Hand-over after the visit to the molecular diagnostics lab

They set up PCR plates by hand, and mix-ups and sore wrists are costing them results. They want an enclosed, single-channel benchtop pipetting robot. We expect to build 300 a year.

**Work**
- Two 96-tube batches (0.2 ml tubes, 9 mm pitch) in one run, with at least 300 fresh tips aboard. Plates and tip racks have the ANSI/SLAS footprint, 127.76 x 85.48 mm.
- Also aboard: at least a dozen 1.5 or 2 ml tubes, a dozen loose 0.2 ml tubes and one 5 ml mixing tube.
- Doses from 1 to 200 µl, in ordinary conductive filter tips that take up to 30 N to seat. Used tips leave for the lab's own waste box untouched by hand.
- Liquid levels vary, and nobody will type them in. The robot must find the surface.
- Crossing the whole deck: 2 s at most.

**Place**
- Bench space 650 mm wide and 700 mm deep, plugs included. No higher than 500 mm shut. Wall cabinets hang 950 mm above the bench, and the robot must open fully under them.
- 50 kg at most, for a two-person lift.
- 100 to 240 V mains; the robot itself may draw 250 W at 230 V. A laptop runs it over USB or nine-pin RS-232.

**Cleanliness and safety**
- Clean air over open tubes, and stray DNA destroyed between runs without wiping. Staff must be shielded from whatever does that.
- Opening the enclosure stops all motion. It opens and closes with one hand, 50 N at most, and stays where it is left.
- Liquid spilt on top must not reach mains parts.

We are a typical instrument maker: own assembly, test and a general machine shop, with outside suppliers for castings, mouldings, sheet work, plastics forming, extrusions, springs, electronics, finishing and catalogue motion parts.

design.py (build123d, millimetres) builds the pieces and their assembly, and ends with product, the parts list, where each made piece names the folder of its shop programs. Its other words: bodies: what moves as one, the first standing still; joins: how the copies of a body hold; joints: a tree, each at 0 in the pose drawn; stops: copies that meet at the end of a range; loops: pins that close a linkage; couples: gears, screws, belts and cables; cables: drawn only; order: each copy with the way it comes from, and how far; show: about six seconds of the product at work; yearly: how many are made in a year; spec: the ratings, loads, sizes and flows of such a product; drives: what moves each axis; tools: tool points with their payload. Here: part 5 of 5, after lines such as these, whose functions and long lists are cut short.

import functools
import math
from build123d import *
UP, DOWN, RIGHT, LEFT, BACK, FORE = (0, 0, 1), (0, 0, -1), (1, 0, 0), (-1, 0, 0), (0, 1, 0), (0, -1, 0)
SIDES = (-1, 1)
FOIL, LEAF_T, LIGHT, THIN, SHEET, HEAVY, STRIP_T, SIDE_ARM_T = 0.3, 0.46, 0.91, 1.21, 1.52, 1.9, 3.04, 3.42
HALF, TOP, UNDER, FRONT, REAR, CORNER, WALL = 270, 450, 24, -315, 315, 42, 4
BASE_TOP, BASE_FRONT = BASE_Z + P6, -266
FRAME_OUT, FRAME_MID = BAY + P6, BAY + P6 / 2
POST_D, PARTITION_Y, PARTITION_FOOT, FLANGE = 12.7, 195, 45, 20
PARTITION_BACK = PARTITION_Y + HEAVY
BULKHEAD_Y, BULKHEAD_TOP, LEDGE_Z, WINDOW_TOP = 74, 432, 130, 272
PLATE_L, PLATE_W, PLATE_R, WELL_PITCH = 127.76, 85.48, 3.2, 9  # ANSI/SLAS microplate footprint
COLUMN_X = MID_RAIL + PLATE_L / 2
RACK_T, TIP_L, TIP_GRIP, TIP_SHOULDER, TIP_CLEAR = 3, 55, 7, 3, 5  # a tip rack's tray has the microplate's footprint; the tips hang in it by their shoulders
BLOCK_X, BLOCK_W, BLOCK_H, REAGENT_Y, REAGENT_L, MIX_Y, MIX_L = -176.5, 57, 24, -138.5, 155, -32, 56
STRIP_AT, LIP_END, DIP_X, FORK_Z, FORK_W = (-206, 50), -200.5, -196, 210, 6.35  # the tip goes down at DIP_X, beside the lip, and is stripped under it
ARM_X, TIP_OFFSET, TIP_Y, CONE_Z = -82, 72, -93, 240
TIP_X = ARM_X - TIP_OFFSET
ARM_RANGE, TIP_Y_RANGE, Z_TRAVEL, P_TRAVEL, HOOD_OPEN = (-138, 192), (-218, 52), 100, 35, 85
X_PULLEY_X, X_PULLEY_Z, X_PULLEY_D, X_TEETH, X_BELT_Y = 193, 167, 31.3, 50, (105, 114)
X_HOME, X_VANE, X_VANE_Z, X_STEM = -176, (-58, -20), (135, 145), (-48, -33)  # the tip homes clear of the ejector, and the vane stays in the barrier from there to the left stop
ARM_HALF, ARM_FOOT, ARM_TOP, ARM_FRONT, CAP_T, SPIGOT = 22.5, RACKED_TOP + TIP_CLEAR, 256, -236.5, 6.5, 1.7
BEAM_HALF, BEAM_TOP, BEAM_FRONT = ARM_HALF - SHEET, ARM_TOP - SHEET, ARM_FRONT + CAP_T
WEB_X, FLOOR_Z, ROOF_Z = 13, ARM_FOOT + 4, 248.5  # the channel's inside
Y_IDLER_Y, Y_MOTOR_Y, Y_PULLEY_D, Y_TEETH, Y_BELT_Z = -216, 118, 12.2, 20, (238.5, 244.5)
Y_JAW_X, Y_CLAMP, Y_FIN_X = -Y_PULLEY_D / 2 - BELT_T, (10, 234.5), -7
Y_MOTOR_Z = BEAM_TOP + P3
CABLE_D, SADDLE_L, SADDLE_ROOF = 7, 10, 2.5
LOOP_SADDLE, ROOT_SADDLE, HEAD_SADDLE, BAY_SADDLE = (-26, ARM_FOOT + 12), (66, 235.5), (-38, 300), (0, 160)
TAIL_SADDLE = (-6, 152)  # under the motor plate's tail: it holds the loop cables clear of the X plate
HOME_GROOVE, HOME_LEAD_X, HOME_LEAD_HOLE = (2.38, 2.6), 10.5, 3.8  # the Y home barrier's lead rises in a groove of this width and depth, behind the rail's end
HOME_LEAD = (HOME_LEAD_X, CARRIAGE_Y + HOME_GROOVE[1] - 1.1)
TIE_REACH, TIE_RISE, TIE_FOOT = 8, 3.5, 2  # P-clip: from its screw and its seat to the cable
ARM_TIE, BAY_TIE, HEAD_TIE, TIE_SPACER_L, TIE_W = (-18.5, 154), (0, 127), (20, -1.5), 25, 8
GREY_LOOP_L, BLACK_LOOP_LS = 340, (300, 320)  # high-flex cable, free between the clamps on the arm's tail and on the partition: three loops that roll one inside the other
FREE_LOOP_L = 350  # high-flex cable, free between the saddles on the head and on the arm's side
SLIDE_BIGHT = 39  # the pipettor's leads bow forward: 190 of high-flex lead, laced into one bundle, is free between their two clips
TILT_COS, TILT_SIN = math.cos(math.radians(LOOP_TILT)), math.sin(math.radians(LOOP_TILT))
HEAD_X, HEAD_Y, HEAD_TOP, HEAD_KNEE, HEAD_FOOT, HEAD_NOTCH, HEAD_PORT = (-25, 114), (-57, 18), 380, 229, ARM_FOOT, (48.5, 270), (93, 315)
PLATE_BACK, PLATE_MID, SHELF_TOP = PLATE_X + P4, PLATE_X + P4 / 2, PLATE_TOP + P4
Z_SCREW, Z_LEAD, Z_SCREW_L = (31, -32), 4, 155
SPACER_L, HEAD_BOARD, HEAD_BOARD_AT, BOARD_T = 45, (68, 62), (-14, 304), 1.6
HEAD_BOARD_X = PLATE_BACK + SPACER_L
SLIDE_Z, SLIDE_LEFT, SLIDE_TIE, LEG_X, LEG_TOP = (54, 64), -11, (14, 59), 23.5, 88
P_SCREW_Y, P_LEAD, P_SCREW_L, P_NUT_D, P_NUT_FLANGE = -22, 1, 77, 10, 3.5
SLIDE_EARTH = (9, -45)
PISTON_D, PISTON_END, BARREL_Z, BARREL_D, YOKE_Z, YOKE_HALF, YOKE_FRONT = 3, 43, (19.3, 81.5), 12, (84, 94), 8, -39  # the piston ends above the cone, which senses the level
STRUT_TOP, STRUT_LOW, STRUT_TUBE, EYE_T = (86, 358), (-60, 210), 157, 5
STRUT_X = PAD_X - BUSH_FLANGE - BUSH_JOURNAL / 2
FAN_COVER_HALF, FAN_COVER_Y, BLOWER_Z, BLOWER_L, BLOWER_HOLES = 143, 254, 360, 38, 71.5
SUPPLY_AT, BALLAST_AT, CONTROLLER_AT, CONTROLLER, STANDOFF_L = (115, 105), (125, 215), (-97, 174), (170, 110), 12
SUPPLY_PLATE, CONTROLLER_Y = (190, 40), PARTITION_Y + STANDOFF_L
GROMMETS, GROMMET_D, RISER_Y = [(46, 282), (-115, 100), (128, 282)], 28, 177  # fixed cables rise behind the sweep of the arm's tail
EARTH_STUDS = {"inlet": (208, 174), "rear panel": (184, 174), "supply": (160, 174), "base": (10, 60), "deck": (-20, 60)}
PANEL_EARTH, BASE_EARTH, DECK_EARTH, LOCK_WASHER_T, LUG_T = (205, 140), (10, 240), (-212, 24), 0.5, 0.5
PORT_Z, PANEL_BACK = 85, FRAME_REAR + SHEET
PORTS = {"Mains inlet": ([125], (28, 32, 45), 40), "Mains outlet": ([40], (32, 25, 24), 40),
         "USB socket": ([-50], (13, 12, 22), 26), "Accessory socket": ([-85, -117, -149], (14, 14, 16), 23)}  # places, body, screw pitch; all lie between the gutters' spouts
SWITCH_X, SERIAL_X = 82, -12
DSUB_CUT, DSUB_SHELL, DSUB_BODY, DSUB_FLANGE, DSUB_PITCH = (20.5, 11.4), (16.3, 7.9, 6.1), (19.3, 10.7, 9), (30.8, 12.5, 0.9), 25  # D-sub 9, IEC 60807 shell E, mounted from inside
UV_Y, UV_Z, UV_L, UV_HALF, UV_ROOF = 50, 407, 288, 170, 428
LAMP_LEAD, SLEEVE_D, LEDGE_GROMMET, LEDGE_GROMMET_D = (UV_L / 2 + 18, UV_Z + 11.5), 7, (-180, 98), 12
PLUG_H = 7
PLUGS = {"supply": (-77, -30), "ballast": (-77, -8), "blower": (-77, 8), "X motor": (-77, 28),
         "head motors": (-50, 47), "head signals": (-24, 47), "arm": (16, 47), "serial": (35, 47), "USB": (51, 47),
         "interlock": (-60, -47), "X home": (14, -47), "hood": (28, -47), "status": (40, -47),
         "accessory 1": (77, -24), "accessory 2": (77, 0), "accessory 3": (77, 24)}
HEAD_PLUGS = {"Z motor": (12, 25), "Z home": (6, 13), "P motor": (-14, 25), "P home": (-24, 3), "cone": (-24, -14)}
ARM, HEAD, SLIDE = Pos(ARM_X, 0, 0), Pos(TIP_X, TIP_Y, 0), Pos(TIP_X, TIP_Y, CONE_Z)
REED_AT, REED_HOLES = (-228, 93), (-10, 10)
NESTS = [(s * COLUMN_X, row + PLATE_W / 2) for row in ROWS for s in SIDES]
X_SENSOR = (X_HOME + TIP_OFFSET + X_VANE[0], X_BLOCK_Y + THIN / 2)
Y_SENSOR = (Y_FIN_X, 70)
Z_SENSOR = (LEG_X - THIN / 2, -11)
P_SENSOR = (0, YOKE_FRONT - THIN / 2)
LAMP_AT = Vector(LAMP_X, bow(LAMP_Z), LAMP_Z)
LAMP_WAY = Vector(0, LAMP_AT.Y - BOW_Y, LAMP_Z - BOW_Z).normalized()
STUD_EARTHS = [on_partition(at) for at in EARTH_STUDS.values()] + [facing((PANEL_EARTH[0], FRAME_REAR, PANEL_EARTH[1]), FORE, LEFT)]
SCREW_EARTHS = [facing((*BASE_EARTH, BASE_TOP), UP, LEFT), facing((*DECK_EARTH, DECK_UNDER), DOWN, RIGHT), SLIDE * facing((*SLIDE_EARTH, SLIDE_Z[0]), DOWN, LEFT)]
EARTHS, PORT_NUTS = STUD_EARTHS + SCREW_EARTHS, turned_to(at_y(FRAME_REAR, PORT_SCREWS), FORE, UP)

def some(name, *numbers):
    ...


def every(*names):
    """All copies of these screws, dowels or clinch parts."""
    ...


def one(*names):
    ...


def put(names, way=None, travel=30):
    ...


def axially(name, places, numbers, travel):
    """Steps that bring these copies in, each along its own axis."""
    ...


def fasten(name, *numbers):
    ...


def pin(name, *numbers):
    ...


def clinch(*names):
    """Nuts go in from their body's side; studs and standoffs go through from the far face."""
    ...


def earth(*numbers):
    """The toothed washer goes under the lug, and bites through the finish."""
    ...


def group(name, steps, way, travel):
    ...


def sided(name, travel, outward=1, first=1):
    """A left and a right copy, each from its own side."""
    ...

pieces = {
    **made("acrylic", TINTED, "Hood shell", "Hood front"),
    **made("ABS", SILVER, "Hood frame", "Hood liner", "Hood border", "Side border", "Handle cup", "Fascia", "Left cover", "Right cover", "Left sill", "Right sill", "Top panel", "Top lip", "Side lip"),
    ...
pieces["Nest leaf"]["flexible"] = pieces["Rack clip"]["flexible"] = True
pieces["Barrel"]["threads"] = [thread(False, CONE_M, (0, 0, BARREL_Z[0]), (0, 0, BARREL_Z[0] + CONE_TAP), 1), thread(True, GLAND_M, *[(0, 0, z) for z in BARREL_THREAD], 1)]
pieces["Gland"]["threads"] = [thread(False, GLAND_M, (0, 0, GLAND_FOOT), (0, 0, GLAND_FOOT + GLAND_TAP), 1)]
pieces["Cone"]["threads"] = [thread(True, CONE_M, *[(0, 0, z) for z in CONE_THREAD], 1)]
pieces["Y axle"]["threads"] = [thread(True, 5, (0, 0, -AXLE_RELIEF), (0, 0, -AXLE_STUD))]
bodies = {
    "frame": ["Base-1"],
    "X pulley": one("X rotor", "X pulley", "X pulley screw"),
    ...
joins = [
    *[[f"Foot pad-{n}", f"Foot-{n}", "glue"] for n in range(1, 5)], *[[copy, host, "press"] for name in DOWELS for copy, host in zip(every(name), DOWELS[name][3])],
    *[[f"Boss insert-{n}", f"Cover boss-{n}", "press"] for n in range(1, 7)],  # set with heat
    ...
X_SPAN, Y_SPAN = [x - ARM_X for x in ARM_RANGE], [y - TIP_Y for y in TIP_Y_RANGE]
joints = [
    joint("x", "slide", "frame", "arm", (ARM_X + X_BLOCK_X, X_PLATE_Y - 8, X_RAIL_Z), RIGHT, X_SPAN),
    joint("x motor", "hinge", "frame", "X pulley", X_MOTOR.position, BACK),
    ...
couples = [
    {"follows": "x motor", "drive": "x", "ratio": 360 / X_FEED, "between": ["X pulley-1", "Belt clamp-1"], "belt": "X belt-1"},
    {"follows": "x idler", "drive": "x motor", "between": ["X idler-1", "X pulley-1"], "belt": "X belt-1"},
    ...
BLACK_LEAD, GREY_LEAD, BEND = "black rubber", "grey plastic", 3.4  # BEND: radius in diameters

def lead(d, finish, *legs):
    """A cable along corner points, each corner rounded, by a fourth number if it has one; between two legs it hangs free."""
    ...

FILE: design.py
def to_plug(name, y):
    """The last corner, at this y, and the end in a socket of the controller."""
    x, z = CONTROLLER_AT[0] - PLUGS[name][0], CONTROLLER_AT[1] + PLUGS[name][1]
    return (x, y, z), (x, CONTROLLER_Y + BOARD_T + PLUG_H, z)


def to_head_plug(name, x):
    y, z = HEAD_BOARD_AT[0] - HEAD_PLUGS[name][0], HEAD_BOARD_AT[1] + HEAD_PLUGS[name][1]
    return (x, y, z), (HEAD_BOARD_X - PLUG_H, y, z)


def rolling_loop(top, low, length):
    """A cable of this length lies in a U, open to the right, from a clamp's mouth on the arm to one on the partition: its last point on the arm, and its corners in the bay."""
    r = math.dist(top[1:], low[1:]) / 2
    turn = (ARM_X + top[0] + low[0] + math.pi * r - length) / 2
    return (turn - ARM_X, *top[1:]), [(turn - r, (top[1] + low[1]) / 2, (top[2] + low[2]) / 2), (turn - r, *low[1:], r - 1)]


def loop_cable(k, plug):
    """From the head board round the free loop, along the arm to its tail, round the rolling loop in the bay and to the controller."""
    out, (gx, gz), side = CABLE_D * (k + 0.5), GROMMETS[0], CABLE_D * (k - 0.5)
    x, z, tail_z = HEAD_BOARD_X + BOARD_T + out, ROOT_SADDLE[1] + side, BEAM_TOP - CABLE_D + side
    near, bay_z, riser = ARM_HALF + CABLE_D / 2, BAY_SADDLE[1] - side, gx + side * 1.2
    tail, bay = rolling_loop((TAIL_SADDLE[0] - SADDLE_L / 2, TAIL_SADDLE[1], tail_z), (BAY_SADDLE[0] - SADDLE_L / 2, PARTITION_Y - 3.5, bay_z), BLACK_LOOP_LS[k])
    turn = (ARM_HALF + out + 3, LOOP_SADDLE[0] - FREE_LOOP_L / 2, LOOP_SADDLE[1])
    in_saddle = [(ARM_HALF + out, LOOP_SADDLE[0] + along * TILT_COS, LOOP_SADDLE[1] - along * TILT_SIN) for along in (-20, 20 + 6 * k)]
    return lead(CABLE_D, BLACK_LEAD,
                ("head", (x, -12, HEAD_SADDLE[1]), (x, HEAD_Y[0] - 3, HEAD_SADDLE[1])),
                ("arm", turn, *in_saddle, (near, 50 - 3 * k, z), (near, 78, z), (near, 118, tail_z), (near, TAIL_SADDLE[1], tail_z), tail),
                ("frame", *bay, (12.5, PARTITION_Y - 3.5, bay_z), (riser, RISER_Y, bay_z), (riser, RISER_Y, gz - 3), (riser, 250 + 8 * k, gz - 3), *to_plug(plug, 250 + 8 * k)))


def pipettor_lead(d, in_clip, down_at, plug, below, *start):
    """A lead that rises through the Z slide's clip in a forward loop, and crosses the motor shelf through a second clip to the head board."""
    x, y = SLIDE_LEFT - TIE_RISE - in_clip[1], SLIDE_TIE[0] - TIE_REACH + in_clip[0]
    top_y, top_z = HEAD_TIE[1] + TIE_REACH + in_clip[0], SHELF_TOP + TIE_SPACER_L + TIE_RISE + in_clip[1]
    low, high = [(x, SLIDE_TIE[0] - (TIE_REACH - in_clip[0] + (z - SLIDE_TIE[1]) * TILT_SIN) / TILT_COS, z) for z in (below, 78)]
    return lead(d, GREY_LEAD, ("pipettor", *start, low, high, (x, y - SLIDE_BIGHT, high[2])),
                ("head", (x, y - SLIDE_BIGHT, top_z), (x, top_y, top_z), (down_at, top_y, top_z), *to_head_plug(plug, down_at)))


def low_lead(d, k, plug, *start):
    """A lead that runs over the base and through the lower grommet."""
    x, z = GROMMETS[1][0] + 4 * (k - 1.5), GROMMETS[1][1]
    return lead(d, BLACK_LEAD, ("frame", *start, (x, 160, z), (x, 235, z), *to_plug(plug, 235)))


def high_lead(d, finish, dx, dz, start, end):
    """A lead through the upper right grommet."""
    x, z = GROMMETS[2][0] + dx, GROMMETS[2][1] + dz
    return lead(d, finish, ("frame", *start, (x, RISER_Y, z), (x, 246, z), *end))


def lamp_wire(s, pin):
    """From one pin of the UV tube, over the air box to the ballast."""
    x, z, k = s * LAMP_LEAD[0] + pin, LAMP_LEAD[1], 2 * s + pin
    start = [(s * UV_END, UV_Y + 2.4 * pin, UV_Z), (x, UV_Y + 8, z), (x, 100 + k, z), (208 + k, 124 - k, z), (208 + k, RISER_Y, 288)]
    return high_lead(1.8, "white plastic", k, 6, start, [(BALLAST_AT[0] + 45, y, BALLAST_AT[1] + 3 * k) for y in (246, BALLAST_BACK)])


def port_lead(x, depth, plug):
    return lead(3, GREY_LEAD, ("frame", (x, PANEL_BACK - depth, PORT_Z), (x, 272, PORT_Z), *to_plug(plug, 272)))


def socket_lead(name, k, plug):
    xs, (_, _, depth), _ = PORTS[name]
    return port_lead(xs[k], depth, plug)


def mains_wire(finish, *points):
    return lead(2.4, finish, ("frame", *points))


def earth_wire(name, y, *rest):
    """From its own stud on the partition back to this y, and on."""
    start = lug_end(STUD_EARTHS[list(EARTH_STUDS).index(name)])
    return mains_wire(EARTH, start, (start[0], y, start[2]), *rest)


def lug_end(place):
    return tuple((place * Pos(12, 0, LOCK_WASHER_T + LUG_T)).position)


INLET_X, INLET_Y, OUTLET_X, OUTLET_Y = PORTS["Mains inlet"][0][0], PANEL_BACK - PORTS["Mains inlet"][1][2], PORTS["Mains outlet"][0][0], PANEL_BACK - PORTS["Mains outlet"][1][2]
SWITCH_Y, SUPPLY_IN, SUPPLY_OUT, SUPPLY_BACK = PANEL_BACK - 17.1, SUPPLY_AT[0] + 70, SUPPLY_AT[0] - 70, PARTITION_BACK + HEAVY + 30
BALLAST_BACK, UV_END = PARTITION_BACK + 28, UV_L / 2 + 9.5
PANEL_LUG, BASE_LUG, DECK_LUG, SLIDE_LUG = map(lug_end, [STUD_EARTHS[-1], *SCREW_EARTHS[:2], SLIDE.inverse() * SCREW_EARTHS[2]])
ARM_LEAD, BAY_LEAD = (ARM_TIE[1] + TIE_REACH, Y_MOTOR_Z + TIE_RISE), (PARTITION_Y - TIE_RISE, BAY_TIE[1] + TIE_REACH)  # y and z in the P-clips
GREY_TAIL, GREY_BAY = rolling_loop((ARM_TIE[0] - TIE_W / 2, *ARM_LEAD), (BAY_TIE[0] - TIE_W / 2, *BAY_LEAD), GREY_LOOP_L)
ARM_RISER, Y_HOME_Z, OVER_PLATE = (GROMMETS[2][0] - 5, GROMMETS[2][1] - 5), FLOOR_Z + 8.5, Y_MOTOR_Z + 7
LIVE, NEUTRAL, EARTH = "#6b3f22 plastic", "#2457b8 plastic", "#7fb52a plastic"

# Rails: mains 100-240 V, 2.5 A, from the fused inlet through the switch (live core) to the supply and the outlet. It stays behind the partition.
#   Earth goes to its own stud on the partition, and from four more to supply, rear panel, base and deck; 0 V is tied to it at the supply.
#   24 V, 6.5 A from the supply (fused 5 A on the controller): four stepper drivers, blower, ballast, and the accessory ports through a 1 A resetting fuse.
#   5 V, 0.5 A from the controller's step-down converter: processor, interfaces, light barriers, level sensing.
# X motor: driver A1 (1.5 A), grey cable. Y motor: driver A4 (1.2 A), and Y home barrier: input, both by the arm's grey cable.
# Z motor: driver A2 (1 A), and piston motor: driver A3 (0.67 A), by the first black loop cable and the head board.
#   The piston's screw locks itself, so A3 has an enable line of its own and is off between strokes: the barrel stays cool.
# Z and piston home barriers and the cone's level oscillator: inputs, by the second, screened loop cable and the head board.
#   The cone's lead is coaxial, and the head board drives its screen as a guard. A wire in the piston motor's plug ties the Z slide to 0 V.
# X home barrier: input, own lead. The axes home in the order Z, X, Y, which keeps a tip clear of the ejector. Status lamp: transistor Q1.
# Hood switches: in series, behind a 0.1 A resetting fuse and 33 ohms. They feed the coils of relays K1 and K2, and tell the processor at once, which brakes the axes within 29 ms.
#   Gate U3, which all four step lines pass, shuts 65 to 180 ms later: with the hood up no axis can step, and none has lost its place.
# UV ballast: K1 and K2 in series, behind a 1 A fuse and 5 ohms against the inrush, on a JST PH socket that no other plug fits.
#   The processor reads the voltage behind each contact, tries each relay alone before it lights the lamp, and locks the lamp out if one has welded.
# Blower: transistor Q2. The robot has no stop button.
cables = [
    loop_cable(0, "head motors"), loop_cable(1, "head signals"),
    lead(5, GREY_LEAD, ("arm", (12, Y_MOTOR_Y + 21.2, 280), (12, ARM_LEAD[0], 280), (-8, *ARM_LEAD), GREY_TAIL),
         ("frame", *GREY_BAY, (60, *BAY_LEAD), (ARM_RISER[0], RISER_Y, BAY_LEAD[1]), (ARM_RISER[0], RISER_Y, ARM_RISER[1]), (ARM_RISER[0], 238, ARM_RISER[1]), *to_plug("arm", 238))),
    lead(2, BLACK_LEAD, ("arm", (Y_FIN_X + 6, Y_SENSOR[1] - 2, Y_HOME_Z), (HOME_LEAD_X, Y_SENSOR[1] - 2, Y_HOME_Z - 1), (*HOME_LEAD, Y_HOME_Z - 1), (*HOME_LEAD, OVER_PLATE), (ARM_HALF, 93, OVER_PLATE),
                         (ARM_HALF, 148, OVER_PLATE), (17, 148, 280), (17, Y_MOTOR_Y + 21.2, 280))),
    lead(3, GREY_LEAD, ("head", (Z_SCREW[0] + 21.2, Z_SCREW[1], 366), (70, Z_SCREW[1], 366), *to_head_plug("Z motor", 70))),
    lead(2, BLACK_LEAD, ("head", (27.5, Z_SENSOR[1] - 3.2, 330), (27.5, -21, 323), *to_head_plug("Z home", 38))),
    pipettor_lead(2.5, (1.1, 0), 64, "P motor", 40, (-11, P_SCREW_Y + 14.1, 40)),
    pipettor_lead(1.8, (-1.1, -0.8), 60, "cone", 34, (-13, 7.5, BARREL_Z[0])),
    pipettor_lead(1.5, (-1.1, 0.9), 68, "P home", 47, (-3.2, P_SENSOR[1] + 4, 70), (-19, P_SENSOR[1] + 4, 70), (-19, P_SENSOR[1] + 4, 47)),
    pipettor_lead(1.2, (0.1, 1.75), 56, "P motor", 44, SLIDE_LUG, (-21, SLIDE_EARTH[1], 50)),
    low_lead(2, 0, "X home", (X_SENSOR[0] - 3.2, LEDGE_GROMMET[1], LEDGE_Z + 9), (*LEDGE_GROMMET, LEDGE_Z + 9), (*LEDGE_GROMMET, GROMMETS[1][1]), (LEDGE_GROMMET[0], 160, GROMMETS[1][1])),
    *[low_lead(2.5, 1.5 - s / 2, plug, (s * (FRAME_OUT + 3), REED_AT[0], REED_AT[1] - 6.5), (s * (FRAME_OUT + 3), REED_AT[0], 65), (s * (FRAME_OUT + 3), -170, 65), (s * 190, -170, 65), (s * 190, 160, 65))
      for s, plug in zip(SIDES, ("hood", "interlock"))],
    low_lead(2.5, 3, "status", tuple(LAMP_AT - LAMP_WAY * (WALL + 5)), tuple(LAMP_AT - LAMP_WAY * 30), (196, -230, 72), (196, 160, 72)),
    high_lead(5, GREY_LEAD, 4, -4, [(X_PULLEY_X - 8, RISER_Y, X_PULLEY_Z + 28.2), (X_PULLEY_X - 8, RISER_Y, 220), (GROMMETS[2][0] + 4, RISER_Y, 232)], to_plug("X motor", 246)),
    lead(3, BLACK_LEAD, ("frame", (-25, 266, BLOWER_Z - 40), (-25, 266, 250), *to_plug("blower", 266))),
    *[lamp_wire(s, pin) for s in SIDES for pin in SIDES],
    lead(3, BLACK_LEAD, ("frame", (BALLAST_AT[0] - 50, BALLAST_BACK, BALLAST_AT[1]), (BALLAST_AT[0] - 50, 239, BALLAST_AT[1]), *to_plug("ballast", 239))),
    lead(5, BLACK_LEAD, ("frame", (SUPPLY_OUT, SUPPLY_BACK, SUPPLY_AT[1] + 25), (SUPPLY_OUT, 249, SUPPLY_AT[1] + 25), *to_plug("supply", 249))),
    port_lead(SERIAL_X, SHEET + DSUB_BODY[2], "serial"), socket_lead("USB socket", 0, "USB"), *[socket_lead("Accessory socket", k, f"accessory {3 - k}") for k in range(3)],
    mains_wire(LIVE, (INLET_X - 7, INLET_Y, PORT_Z - 4), (INLET_X - 7, 254, PORT_Z - 4), (SWITCH_X, 254, PORT_Z - 3), (SWITCH_X, SWITCH_Y, PORT_Z - 3)),
    mains_wire(LIVE, (SWITCH_X, SWITCH_Y, PORT_Z + 3), (SWITCH_X, 246, PORT_Z + 3), (SUPPLY_IN, 246, SUPPLY_AT[1] + 30), (SUPPLY_IN, SUPPLY_BACK, SUPPLY_AT[1] + 30)),
    mains_wire(NEUTRAL, (INLET_X + 7, INLET_Y, PORT_Z - 4), (INLET_X + 7, 242, PORT_Z - 4), (SUPPLY_IN, 242, SUPPLY_AT[1] + 15), (SUPPLY_IN, SUPPLY_BACK, SUPPLY_AT[1] + 15)),
    earth_wire("inlet", 238, (200, 238, PORT_Z - 11), (INLET_X, 238, PORT_Z - 11), (INLET_X, INLET_Y, PORT_Z - 11)),
    earth_wire("supply", 238, (148, 238, SUPPLY_AT[1]), (SUPPLY_IN, 238, SUPPLY_AT[1]), (SUPPLY_IN, SUPPLY_BACK, SUPPLY_AT[1])),
    earth_wire("rear panel", 270, (PANEL_LUG[0], 270, PANEL_LUG[2]), PANEL_LUG),
    earth_wire("base", BASE_LUG[1], BASE_LUG),
    earth_wire("deck", 222, (-32, 222, BASE_TOP + 3), (-32, DECK_LUG[1], BASE_TOP + 3), (*DECK_LUG[:2], BASE_TOP + 3), DECK_LUG),
    mains_wire(LIVE, (SWITCH_X - 1, SWITCH_Y, PORT_Z + 3), (SWITCH_X - 6, 270, PORT_Z + 3), (OUTLET_X + 7, 270, PORT_Z), (OUTLET_X + 7, OUTLET_Y, PORT_Z)),
    mains_wire(NEUTRAL, (INLET_X + 7, INLET_Y, PORT_Z + 8), (INLET_X + 7, 250, PORT_Z + 14), (OUTLET_X - 7, 250, PORT_Z + 14), (OUTLET_X - 7, OUTLET_Y, PORT_Z)),
    mains_wire(EARTH, (INLET_X - 3, INLET_Y, PORT_Z - 11), (INLET_X - 3, 250, PORT_Z - 14), (OUTLET_X, 250, PORT_Z - 14), (OUTLET_X, OUTLET_Y, PORT_Z - 6)),
]


def holder_steps(k):
    low, high, posts = f"Holder frame-{2 * k + 1}", f"Holder frame-{2 * k + 2}", range(4 * k + 1, 4 * k + 5)
    return group(f"holder {k + 1}", [put([low]), put(some("Holder post", *posts), UP), *fasten("Holder screw", *range(8 * k + 1, 8 * k + 5)),
                                     *group(f"holder top {k + 1}", [put([high]), *pin("Row A pin", k + 1), put([f"Rack clip-{k + 1}"], RIGHT), *fasten("Clip screw", 2 * k + 1, 2 * k + 2),
                                                                    put([f"Rack stop-{k + 1}"], LEFT), *fasten("Stop screw", 2 * k + 1, 2 * k + 2)], UP, 30),
                                     *fasten("Holder screw", *range(8 * k + 5, 8 * k + 9))], UP, 60)


def rail_steps(k, name):
    leaves = range(3 * k + 1, 3 * k + 4)
    return group(name, [put(one(name)), put(some("Nest leaf", *leaves), (-SIDES[k], 0, 0)), *fasten("Leaf screw", *leaves)], UP, 30)


def through_window(name):
    return [{"put": [f"{name}-{5 + k}"], "path": [[-s * 40, 0, 0], [0, 0, 45], [0, 220, 0], [0, 0, 230]]} for k, s in enumerate(SIDES)]


def boss_steps(*numbers):
    return [put(some("Cover boss", *numbers), BACK), put(some("Boss insert", *numbers), BACK, 10)]


x_drive = [
    put(one("X plate")), *pin("X rail pin"), put(one("X rail", "X block"), FORE), *fasten("X rail screw"), put(one("X motor", "X rotor"), BACK, 40), *fasten("X motor screw"),
    put(one("X pulley"), FORE), *fasten("X pulley screw"), put(one("Idler nut"), BACK), put(one("Idler spacer"), FORE),
    *group("idler", [put(one("X idler")), put(["Idler bearing inner-2", "Idler bearing outer-2"], FORE), put(one("Idler bearing inner", "Idler bearing outer"), FORE)], FORE, 30),
    *fasten("X idler screw"),
    *group("X carriage", [put(one("X carriage")), *pin("X block pin"), put(["Belt clamp-1"], DOWN), *fasten("Clamp screw", 1, 2), put(one("X flag"), BACK), *fasten("X flag screw")], FORE, 40),
    *fasten("X block screw"), put(["Bumper-2"], FORE), {"put": one("X belt"), "in_place": "wound"},
]
arm = [
    put(one("Beam")), *pin("Y rail pin"), put(["Light barrier-2"], LEFT, 45), put(every("Y barrier screw"), UP, 90), put(one("Y rail", "Y block"), LEFT, 45), *fasten("Y rail screw"),
    {"put": one("Y axle"), "path": [[0, 0, -15], [-40, 0, 0]]}, {"put": one("Y idler sleeve", "Y idler"), "path": [[0, 0, -12], [-40, 0, 0]]},
    {"put": one("Axle washer"), "path": [[0, 0, -2], [-40, 0, 0]]}, {"put": one("Axle screw"), "path": [[0, 0, -7], [-40, 0, 0]]},
    *group("Y carriage", [put(one("Y carriage")), *pin("Y block pin"), *pin("Head dowel"), put(["Belt clamp-2"], RIGHT), *fasten("Clamp screw", 3, 4)], LEFT, 45), *fasten("Y block screw"),
]

pipettor = [
    put(one("Z slide")), *pin("Z block pin"), put(one("P motor", "P lead screw"), DOWN, 90), *fasten("P motor screw"), put(one("Z nut"), UP), *fasten("Z nut screw"),
    put(["Light barrier-4"], UP), *fasten("Barrier screw", 5, 6), put(["P-clip-4"], LEFT), *fasten("P-clip screw", 4), *earth(9), *fasten("Earth screw", 3),
]
head = [
    put(one("Head plate")), *pin("Z rail pin"), *pin("Shelf dowel"), put(one("Z rail", "Z block"), LEFT), *fasten("Z rail screw", 1, 2, 3), {**fasten("Z rail screw", 4)[0], "aside": {"Z block-1": [0, 0, -25]}},
    put(one("Z buffer"), LEFT), *group("slide", pipettor, LEFT, 70), *fasten("Z block screw"),
    put(one("Z flag"), LEFT, 50), *fasten("Z flag screw"),
    *group("barrel", [put(one("Cone")), put(one("Sensing lug"), UP), put(one("Cone seal"), UP), put(one("Barrel"), UP), put(one("Piston seal"), UP)], DOWN, 80),
    put(one("Gland washer"), UP), put(one("Gland"), UP),
    *group("yoke", [put(one("Yoke")), put(one("Guide bush"), UP), put(one("P nut"), DOWN), *fasten("P nut screw")], UP, 65),
    put(one("Guide post"), UP, 80), put(one("Piston"), UP, 70), put(one("Piston plunger"), UP), put(one("P flag"), UP), *fasten("P flag screw"),
    *group("Z drive", [put(one("Z shelf")), put(one("Z motor", "Z lead screw"), UP, 165), *fasten("Z motor screw"), put(["Light barrier-3"], DOWN), *fasten("Barrier screw", 3, 4),
                       put(["Bumper-3"], DOWN), put(one("P-clip spacer"), UP), put(["P-clip-2"], UP), *fasten("P-clip screw", 2)], UP, 190), *fasten("Shelf screw"),
    put(some("Head spacer", 1, 2, 3, 4), RIGHT), put(one("Head board"), RIGHT), *fasten("Head board screw"), put(["Tall saddle-2"], RIGHT), *fasten("Tall saddle screw", 3, 4),
]
rear_bay = [
    put(one("Partition")), *clinch("Flange nut", "Bay nut", "Saddle nut", "Standoff", "Earth stud"), put(some("Grommet", 1, 2, 3), BACK),
    *earth(1, 2, 3, 4, 5), put(some("Earth nut", 1, 2, 3, 4, 5), BACK),
    *group("supply", [put(one("Supply plate")), put(one("Power supply"), BACK), *fasten("Supply screw")], BACK, 30), *fasten("Supply plate screw"),
    put(one("Ballast"), BACK), *fasten("Ballast screw"), put(one("Controller"), BACK), *fasten("Controller screw"),
    put(["Flat saddle-2", "P-clip-3"], FORE), *fasten("Flat saddle screw", 3, 4), *fasten("P-clip screw", 3),
    *group("air box", [put(one("Air box")), put(one("Air gasket"), FORE)], FORE, 30), *fasten("Air box screw"), put(some("HEPA cartridge", 1, 2), BACK), *fasten("Filter screw"),
    *group("blower", [put(one("Fan cover")), *clinch("Blower nut"), put(one("Blower"), BACK), *fasten("Blower screw")], BACK, 70), *fasten("Fan cover screw"),
]
hood_skeleton = [
    put(one("Hinge bar")), *sided("Gooseneck", 20), *fasten("Gooseneck screw"), *sided("Pivot bush", 15),
    put(some("Hood knee", 1, 2), DOWN), *fasten("Knee screw"), *sided("Side arm", 20), *fasten("Side arm screw"),
]
hood = [
    put(one("Hood liner")), *group("skeleton", hood_skeleton, BACK, 180), *fasten("Liner top screw"), *fasten("Liner side screw"),
    put(one("Hood frame"), UP, 360), put(one("Hood shell"), FORE, 360), *sided("Side border", 20, -1),
    *group("front", [put(one("Hood front")), put(one("Hood border"), BACK), *group("handle", [put(one("Handle cup")), put(one("Handle bar"), FORE), *fasten("Handle screw")], BACK, 45),
                     put(one("Light trap"), BACK)], FORE, 60),
    *sided("Hood rest", 30, -1), put(some("Magnet", 1, 2), DOWN), put(some("Hood pad", 1, 2), DOWN), *sided("Eye washer", 10, -1),
]
order = [
    put(one("Base")), put(some("Foot", 1, 2, 3, 4), DOWN), *fasten("Foot screw"), put(some("Foot pad", 1, 2, 3, 4), DOWN), *earth(7), *fasten("Earth screw", 1),
    put(some("Deck post", 1, 2, 3) + some("Ledge post", 1, 2), UP), *fasten("Post screw"), *pin("Base dowel"), *sided("Side frame", 30), *fasten("Frame screw"),
    *sided("Hood switch", 20), *fasten("Hood switch screw"),
    *group("ledge", [put(one("Ledge")), put(one("Ledge grommet"), UP), put(["Light barrier-1"], UP), *fasten("Barrier screw", 1, 2)], UP, 330), *fasten("Ledge screw"),
    *group("X drive", x_drive, BACK, 240), *pin("X plate dowel"), *fasten("X plate screw"),
    *[step for n, s in enumerate(SIDES, 1) for step in group(f"buffer {n}", [put([f"X buffer-{n}"]), put([f"Buffer nut-{n}"], (s, 0, 0))], (-s, 0, 0), 6)],
    *group("deck", [put(one("Deck")), *earth(8), *fasten("Earth screw", 2), *pin("Block pin"), put(some("Ejector post", 1, 2), UP), *fasten("Ejector post screw")], FORE, 350),
    *fasten("Deck screw"),
    *rail_steps(0, "Left nest rail"), *rail_steps(1, "Right nest rail"), put(one("Middle nest rail"), UP), *fasten("Nest rail screw"),
    *[step for k in range(4) for step in holder_steps(k)], put(some("Tube adapter", 1, 2) + one("Reagent block", "Mix block"), UP),
    *group("arm", arm, FORE, 60), *pin("Root dowel"), put(some("Root washer", 1, 2), RIGHT), *fasten("Root screw"),
    *group("Y drive", [put(one("Y motor plate")), put(one("Y motor", "Y rotor"), UP), *fasten("Y motor screw"), put(one("Y pulley"), DOWN), *fasten("Y pulley screw"),
                       put(["P-clip-1"], UP), *fasten("P-clip screw", 1), put(["Tall saddle-3"], DOWN), *fasten("Tail saddle screw")], UP, 40),
    put(some("Y plate washer", 1, 2), UP), *fasten("Y plate screw"), put(one("Home sleeve"), UP), {"put": one("Y belt"), "in_place": "wound"},
    *group("end cap", [put(one("End cap")), put(["Bumper-1"], BACK)], FORE, 30), *fasten("Cap lug screw"),
    put(one("Arm cover"), UP, 100), *fasten("Arm cover screw"), *fasten("End cap screw"),
    put(one("Y axle washer"), UP), put(one("Y axle nut"), UP), put(one("Tall saddle", "Flat saddle"), RIGHT), *fasten("Tall saddle screw", 1, 2), *fasten("Flat saddle screw", 1, 2),
    *group("bulkhead", [put(one("Bulkhead")), *clinch("Reflector nut")], UP, 350), *fasten("Bulkhead screw"), put(one("Kick strip"), RIGHT, 520), *fasten("Strip screw"),
    *group("chute", [put(one("Chute")), put(one("Chute bezel"), LEFT)], UP, 80), *fasten("Chute screw"), put(one("Ejector"), UP), *fasten("Ejector screw"),
    {"group": "head", "steps": head}, {"put": ["@head"], "path": [[-6, 0, 0], [0, 0, 120]]}, *fasten("Head screw"), put(one("Tip"), DOWN, 10), put(one("Head cover"), FORE, 110), *fasten("Head cover screw"),
    *group("rear bay", rear_bay, BACK, 260), *fasten("Partition screw"),
    put(one("Reflector"), UP, 60), *fasten("Reflector screw"), put(some("Lead sleeve", 1, 2), FORE, 6),
    put(some("Lamp holder", 1, 2), DOWN, 40), *fasten("Lamp holder screw"), put(one("UV lamp"), FORE, 50),
    put(one("Left strut anchor", "Right strut anchor"), FORE), *fasten("Anchor screw"), *sided("Pivot bush", 20, 1, 3),
    put(["Strut tube-1", "Strut rod-1"], LEFT), put(["Strut tube-2", "Strut rod-2"], RIGHT), *sided("Pivot washer", 20, 1, 3), *fasten("Pivot screw", 3, 4), *sided("Pivot bush", 20, 1, 5),
    *group("fascia", [put(one("Fascia")), put(one("Status lamp"), -LAMP_WAY, 70)], FORE, 80), *fasten("Cover screw", 7, 8, 9, 10),
    *group("hood", hood, UP, 370), *sided("Pivot washer", 10, -1), *fasten("Pivot screw", 1, 2), *through_window("Pivot washer"), *through_window("Pivot screw"),
    *group("left cover", [put(one("Left cover")), put(one("Left sill"), RIGHT), *boss_steps(1, 2), put(["Side lip-1"], UP)], LEFT, 110),
    *group("right cover", [put(one("Right cover")), put(one("Right sill"), LEFT), *boss_steps(3, 4), put(["Side lip-2"], UP)], RIGHT, 110), *fasten("Cover screw", 1, 2, 3, 4, 5, 6),
    *group("top panel", [put(one("Top panel")), put(some("Gutter", 1, 2), DOWN), *boss_steps(5, 6), put(one("Top lip"), UP)], BACK, 230),
    *group("rear panel", [put(one("Rear panel")), *clinch("Panel stud"), *earth(6), put(["Earth nut-6"], FORE),
                          put(one("Mains inlet", "Mains outlet", "USB socket") + some("Accessory socket", 1, 2, 3), BACK, 50), *fasten("Port screw"), *axially("Port nut", PORT_NUTS, (), 50),
                          put(one("Mains switch"), BACK, 50), put(one("Serial socket"), FORE), put(some("Jack post", 1, 2), BACK), put(some("Downpipe", 1, 2), BACK)], BACK, 60), *fasten("Rear screw"),
]


def over(x, y):
    """Joint values that bring the tip over a place on the deck."""
    return {"x": x - TIP_X, "y": y - TIP_Y}


SOURCE, WELL = over(BLOCK_X + 17.5, REAGENT_Y + WELL_PITCH), over(COLUMN_X + 2.5 * WELL_PITCH, NESTS[1][1] + WELL_PITCH / 2)
product = {
    "name": "Benchtop pipetting robot",
    "yearly": 300,
    "pieces": pieces,
    "bodies": bodies,
    "joins": joins,
    "joints": joints,
    "couples": couples,
    "loops": [{"between": [f"{side} rod", "hood"], "at": [s * STRUT_X, *STRUT_LOW], "axis": list(RIGHT)} for side, s in zip(("left", "right"), SIDES)],
    "stops": [{"joint": name, "at": at, "between": between} for name, at, between in (
        ("x", X_SPAN[0], ["X block-1", "X buffer-1"]), ("x", X_SPAN[1], ["X block-1", "X buffer-2"]),
        ("y", Y_SPAN[0], ["Y carriage-1", "Bumper-1"]), ("y", Y_SPAN[1], ["Y carriage-1", "Bumper-2"]),
        ("z", -Z_TRAVEL, ["Z block-1", "Z buffer-1"]), ("z", 0, ["Z block-1", "Bumper-3"]),
        ("piston", 0, ["Yoke-1", "Gland-1"]), ("piston", P_TRAVEL, ["Guide bush-1", "Guide post-1"]),
        ("hood", 0, ["Hood pad-1", "Deck-1"]), ("hood", HOOD_OPEN, ["Strut rod-1", "Strut tube-1"]))],
    # Forces: running torque x 2 pi / feed a turn x efficiency (belts 0.95, Z screw 0.45, piston screw 0.25).
    "drives": [{"joint": "x", "by": one("X motor", "X rotor"), "rated": 36, "peak": 53, "speed": 300},
               {"joint": "y", "by": one("Y motor", "Y rotor"), "rated": 33, "peak": 53, "speed": 300},
               {"joint": "z", "by": one("Z motor", "Z lead screw"), "rated": 80, "peak": 170, "speed": 80},
               {"joint": "piston", "by": one("P motor", "P lead screw"), "rated": 30, "peak": 90, "speed": 21}],
    "tools": [{"on": "Cone-1", "at": [TIP_X, TIP_Y, CONE_Z], "payload_kg": 0.001}],
    "cables": cables,
    "order": order,
    "show": [{"move": {"hood": HOOD_OPEN}, "seconds": 1.2}, {"move": SOURCE, "seconds": 0.4}, {"move": {"z": -72}, "seconds": 0.6}, {"move": {"piston": 28.3}, "seconds": 0.7},
             {"move": {"z": 0}, "seconds": 0.6}, {"move": WELL, "seconds": 0.9}, {"move": {"z": -76}, "seconds": 0.6}, {"move": {"piston": 0}, "seconds": 0.6},
             {"move": {"z": 0}, "seconds": 0.6}, {"move": over(X_HOME, STRIP_AT[1]), "seconds": 0.9}, {"move": over(DIP_X, STRIP_AT[1]), "seconds": 0.2},
             {"move": {"z": FORK_Z - TIP_GRIP - 1 - CONE_Z}, "seconds": 0.5}, {"move": over(*STRIP_AT), "seconds": 0.2}, {"move": over(DIP_X, STRIP_AT[1]), "seconds": 0.2},
             {"move": {"z": 0}, "seconds": 0.5}, {"move": over(X_HOME, STRIP_AT[1]), "seconds": 0.2}, {"move": {"x": 0, "y": 0}, "seconds": 0.6}, {"move": {"hood": 0}, "seconds": 1}],
    "spec": {"size": [540, 638, 458], "grams": 41000, "volts": 230, "watts": 250,
             "loads": [{"on": "Cone-1", "newtons": 30, "way": list(UP), "at": [TIP_X, TIP_Y, CONE_Z]}]},  # seating a tip
}
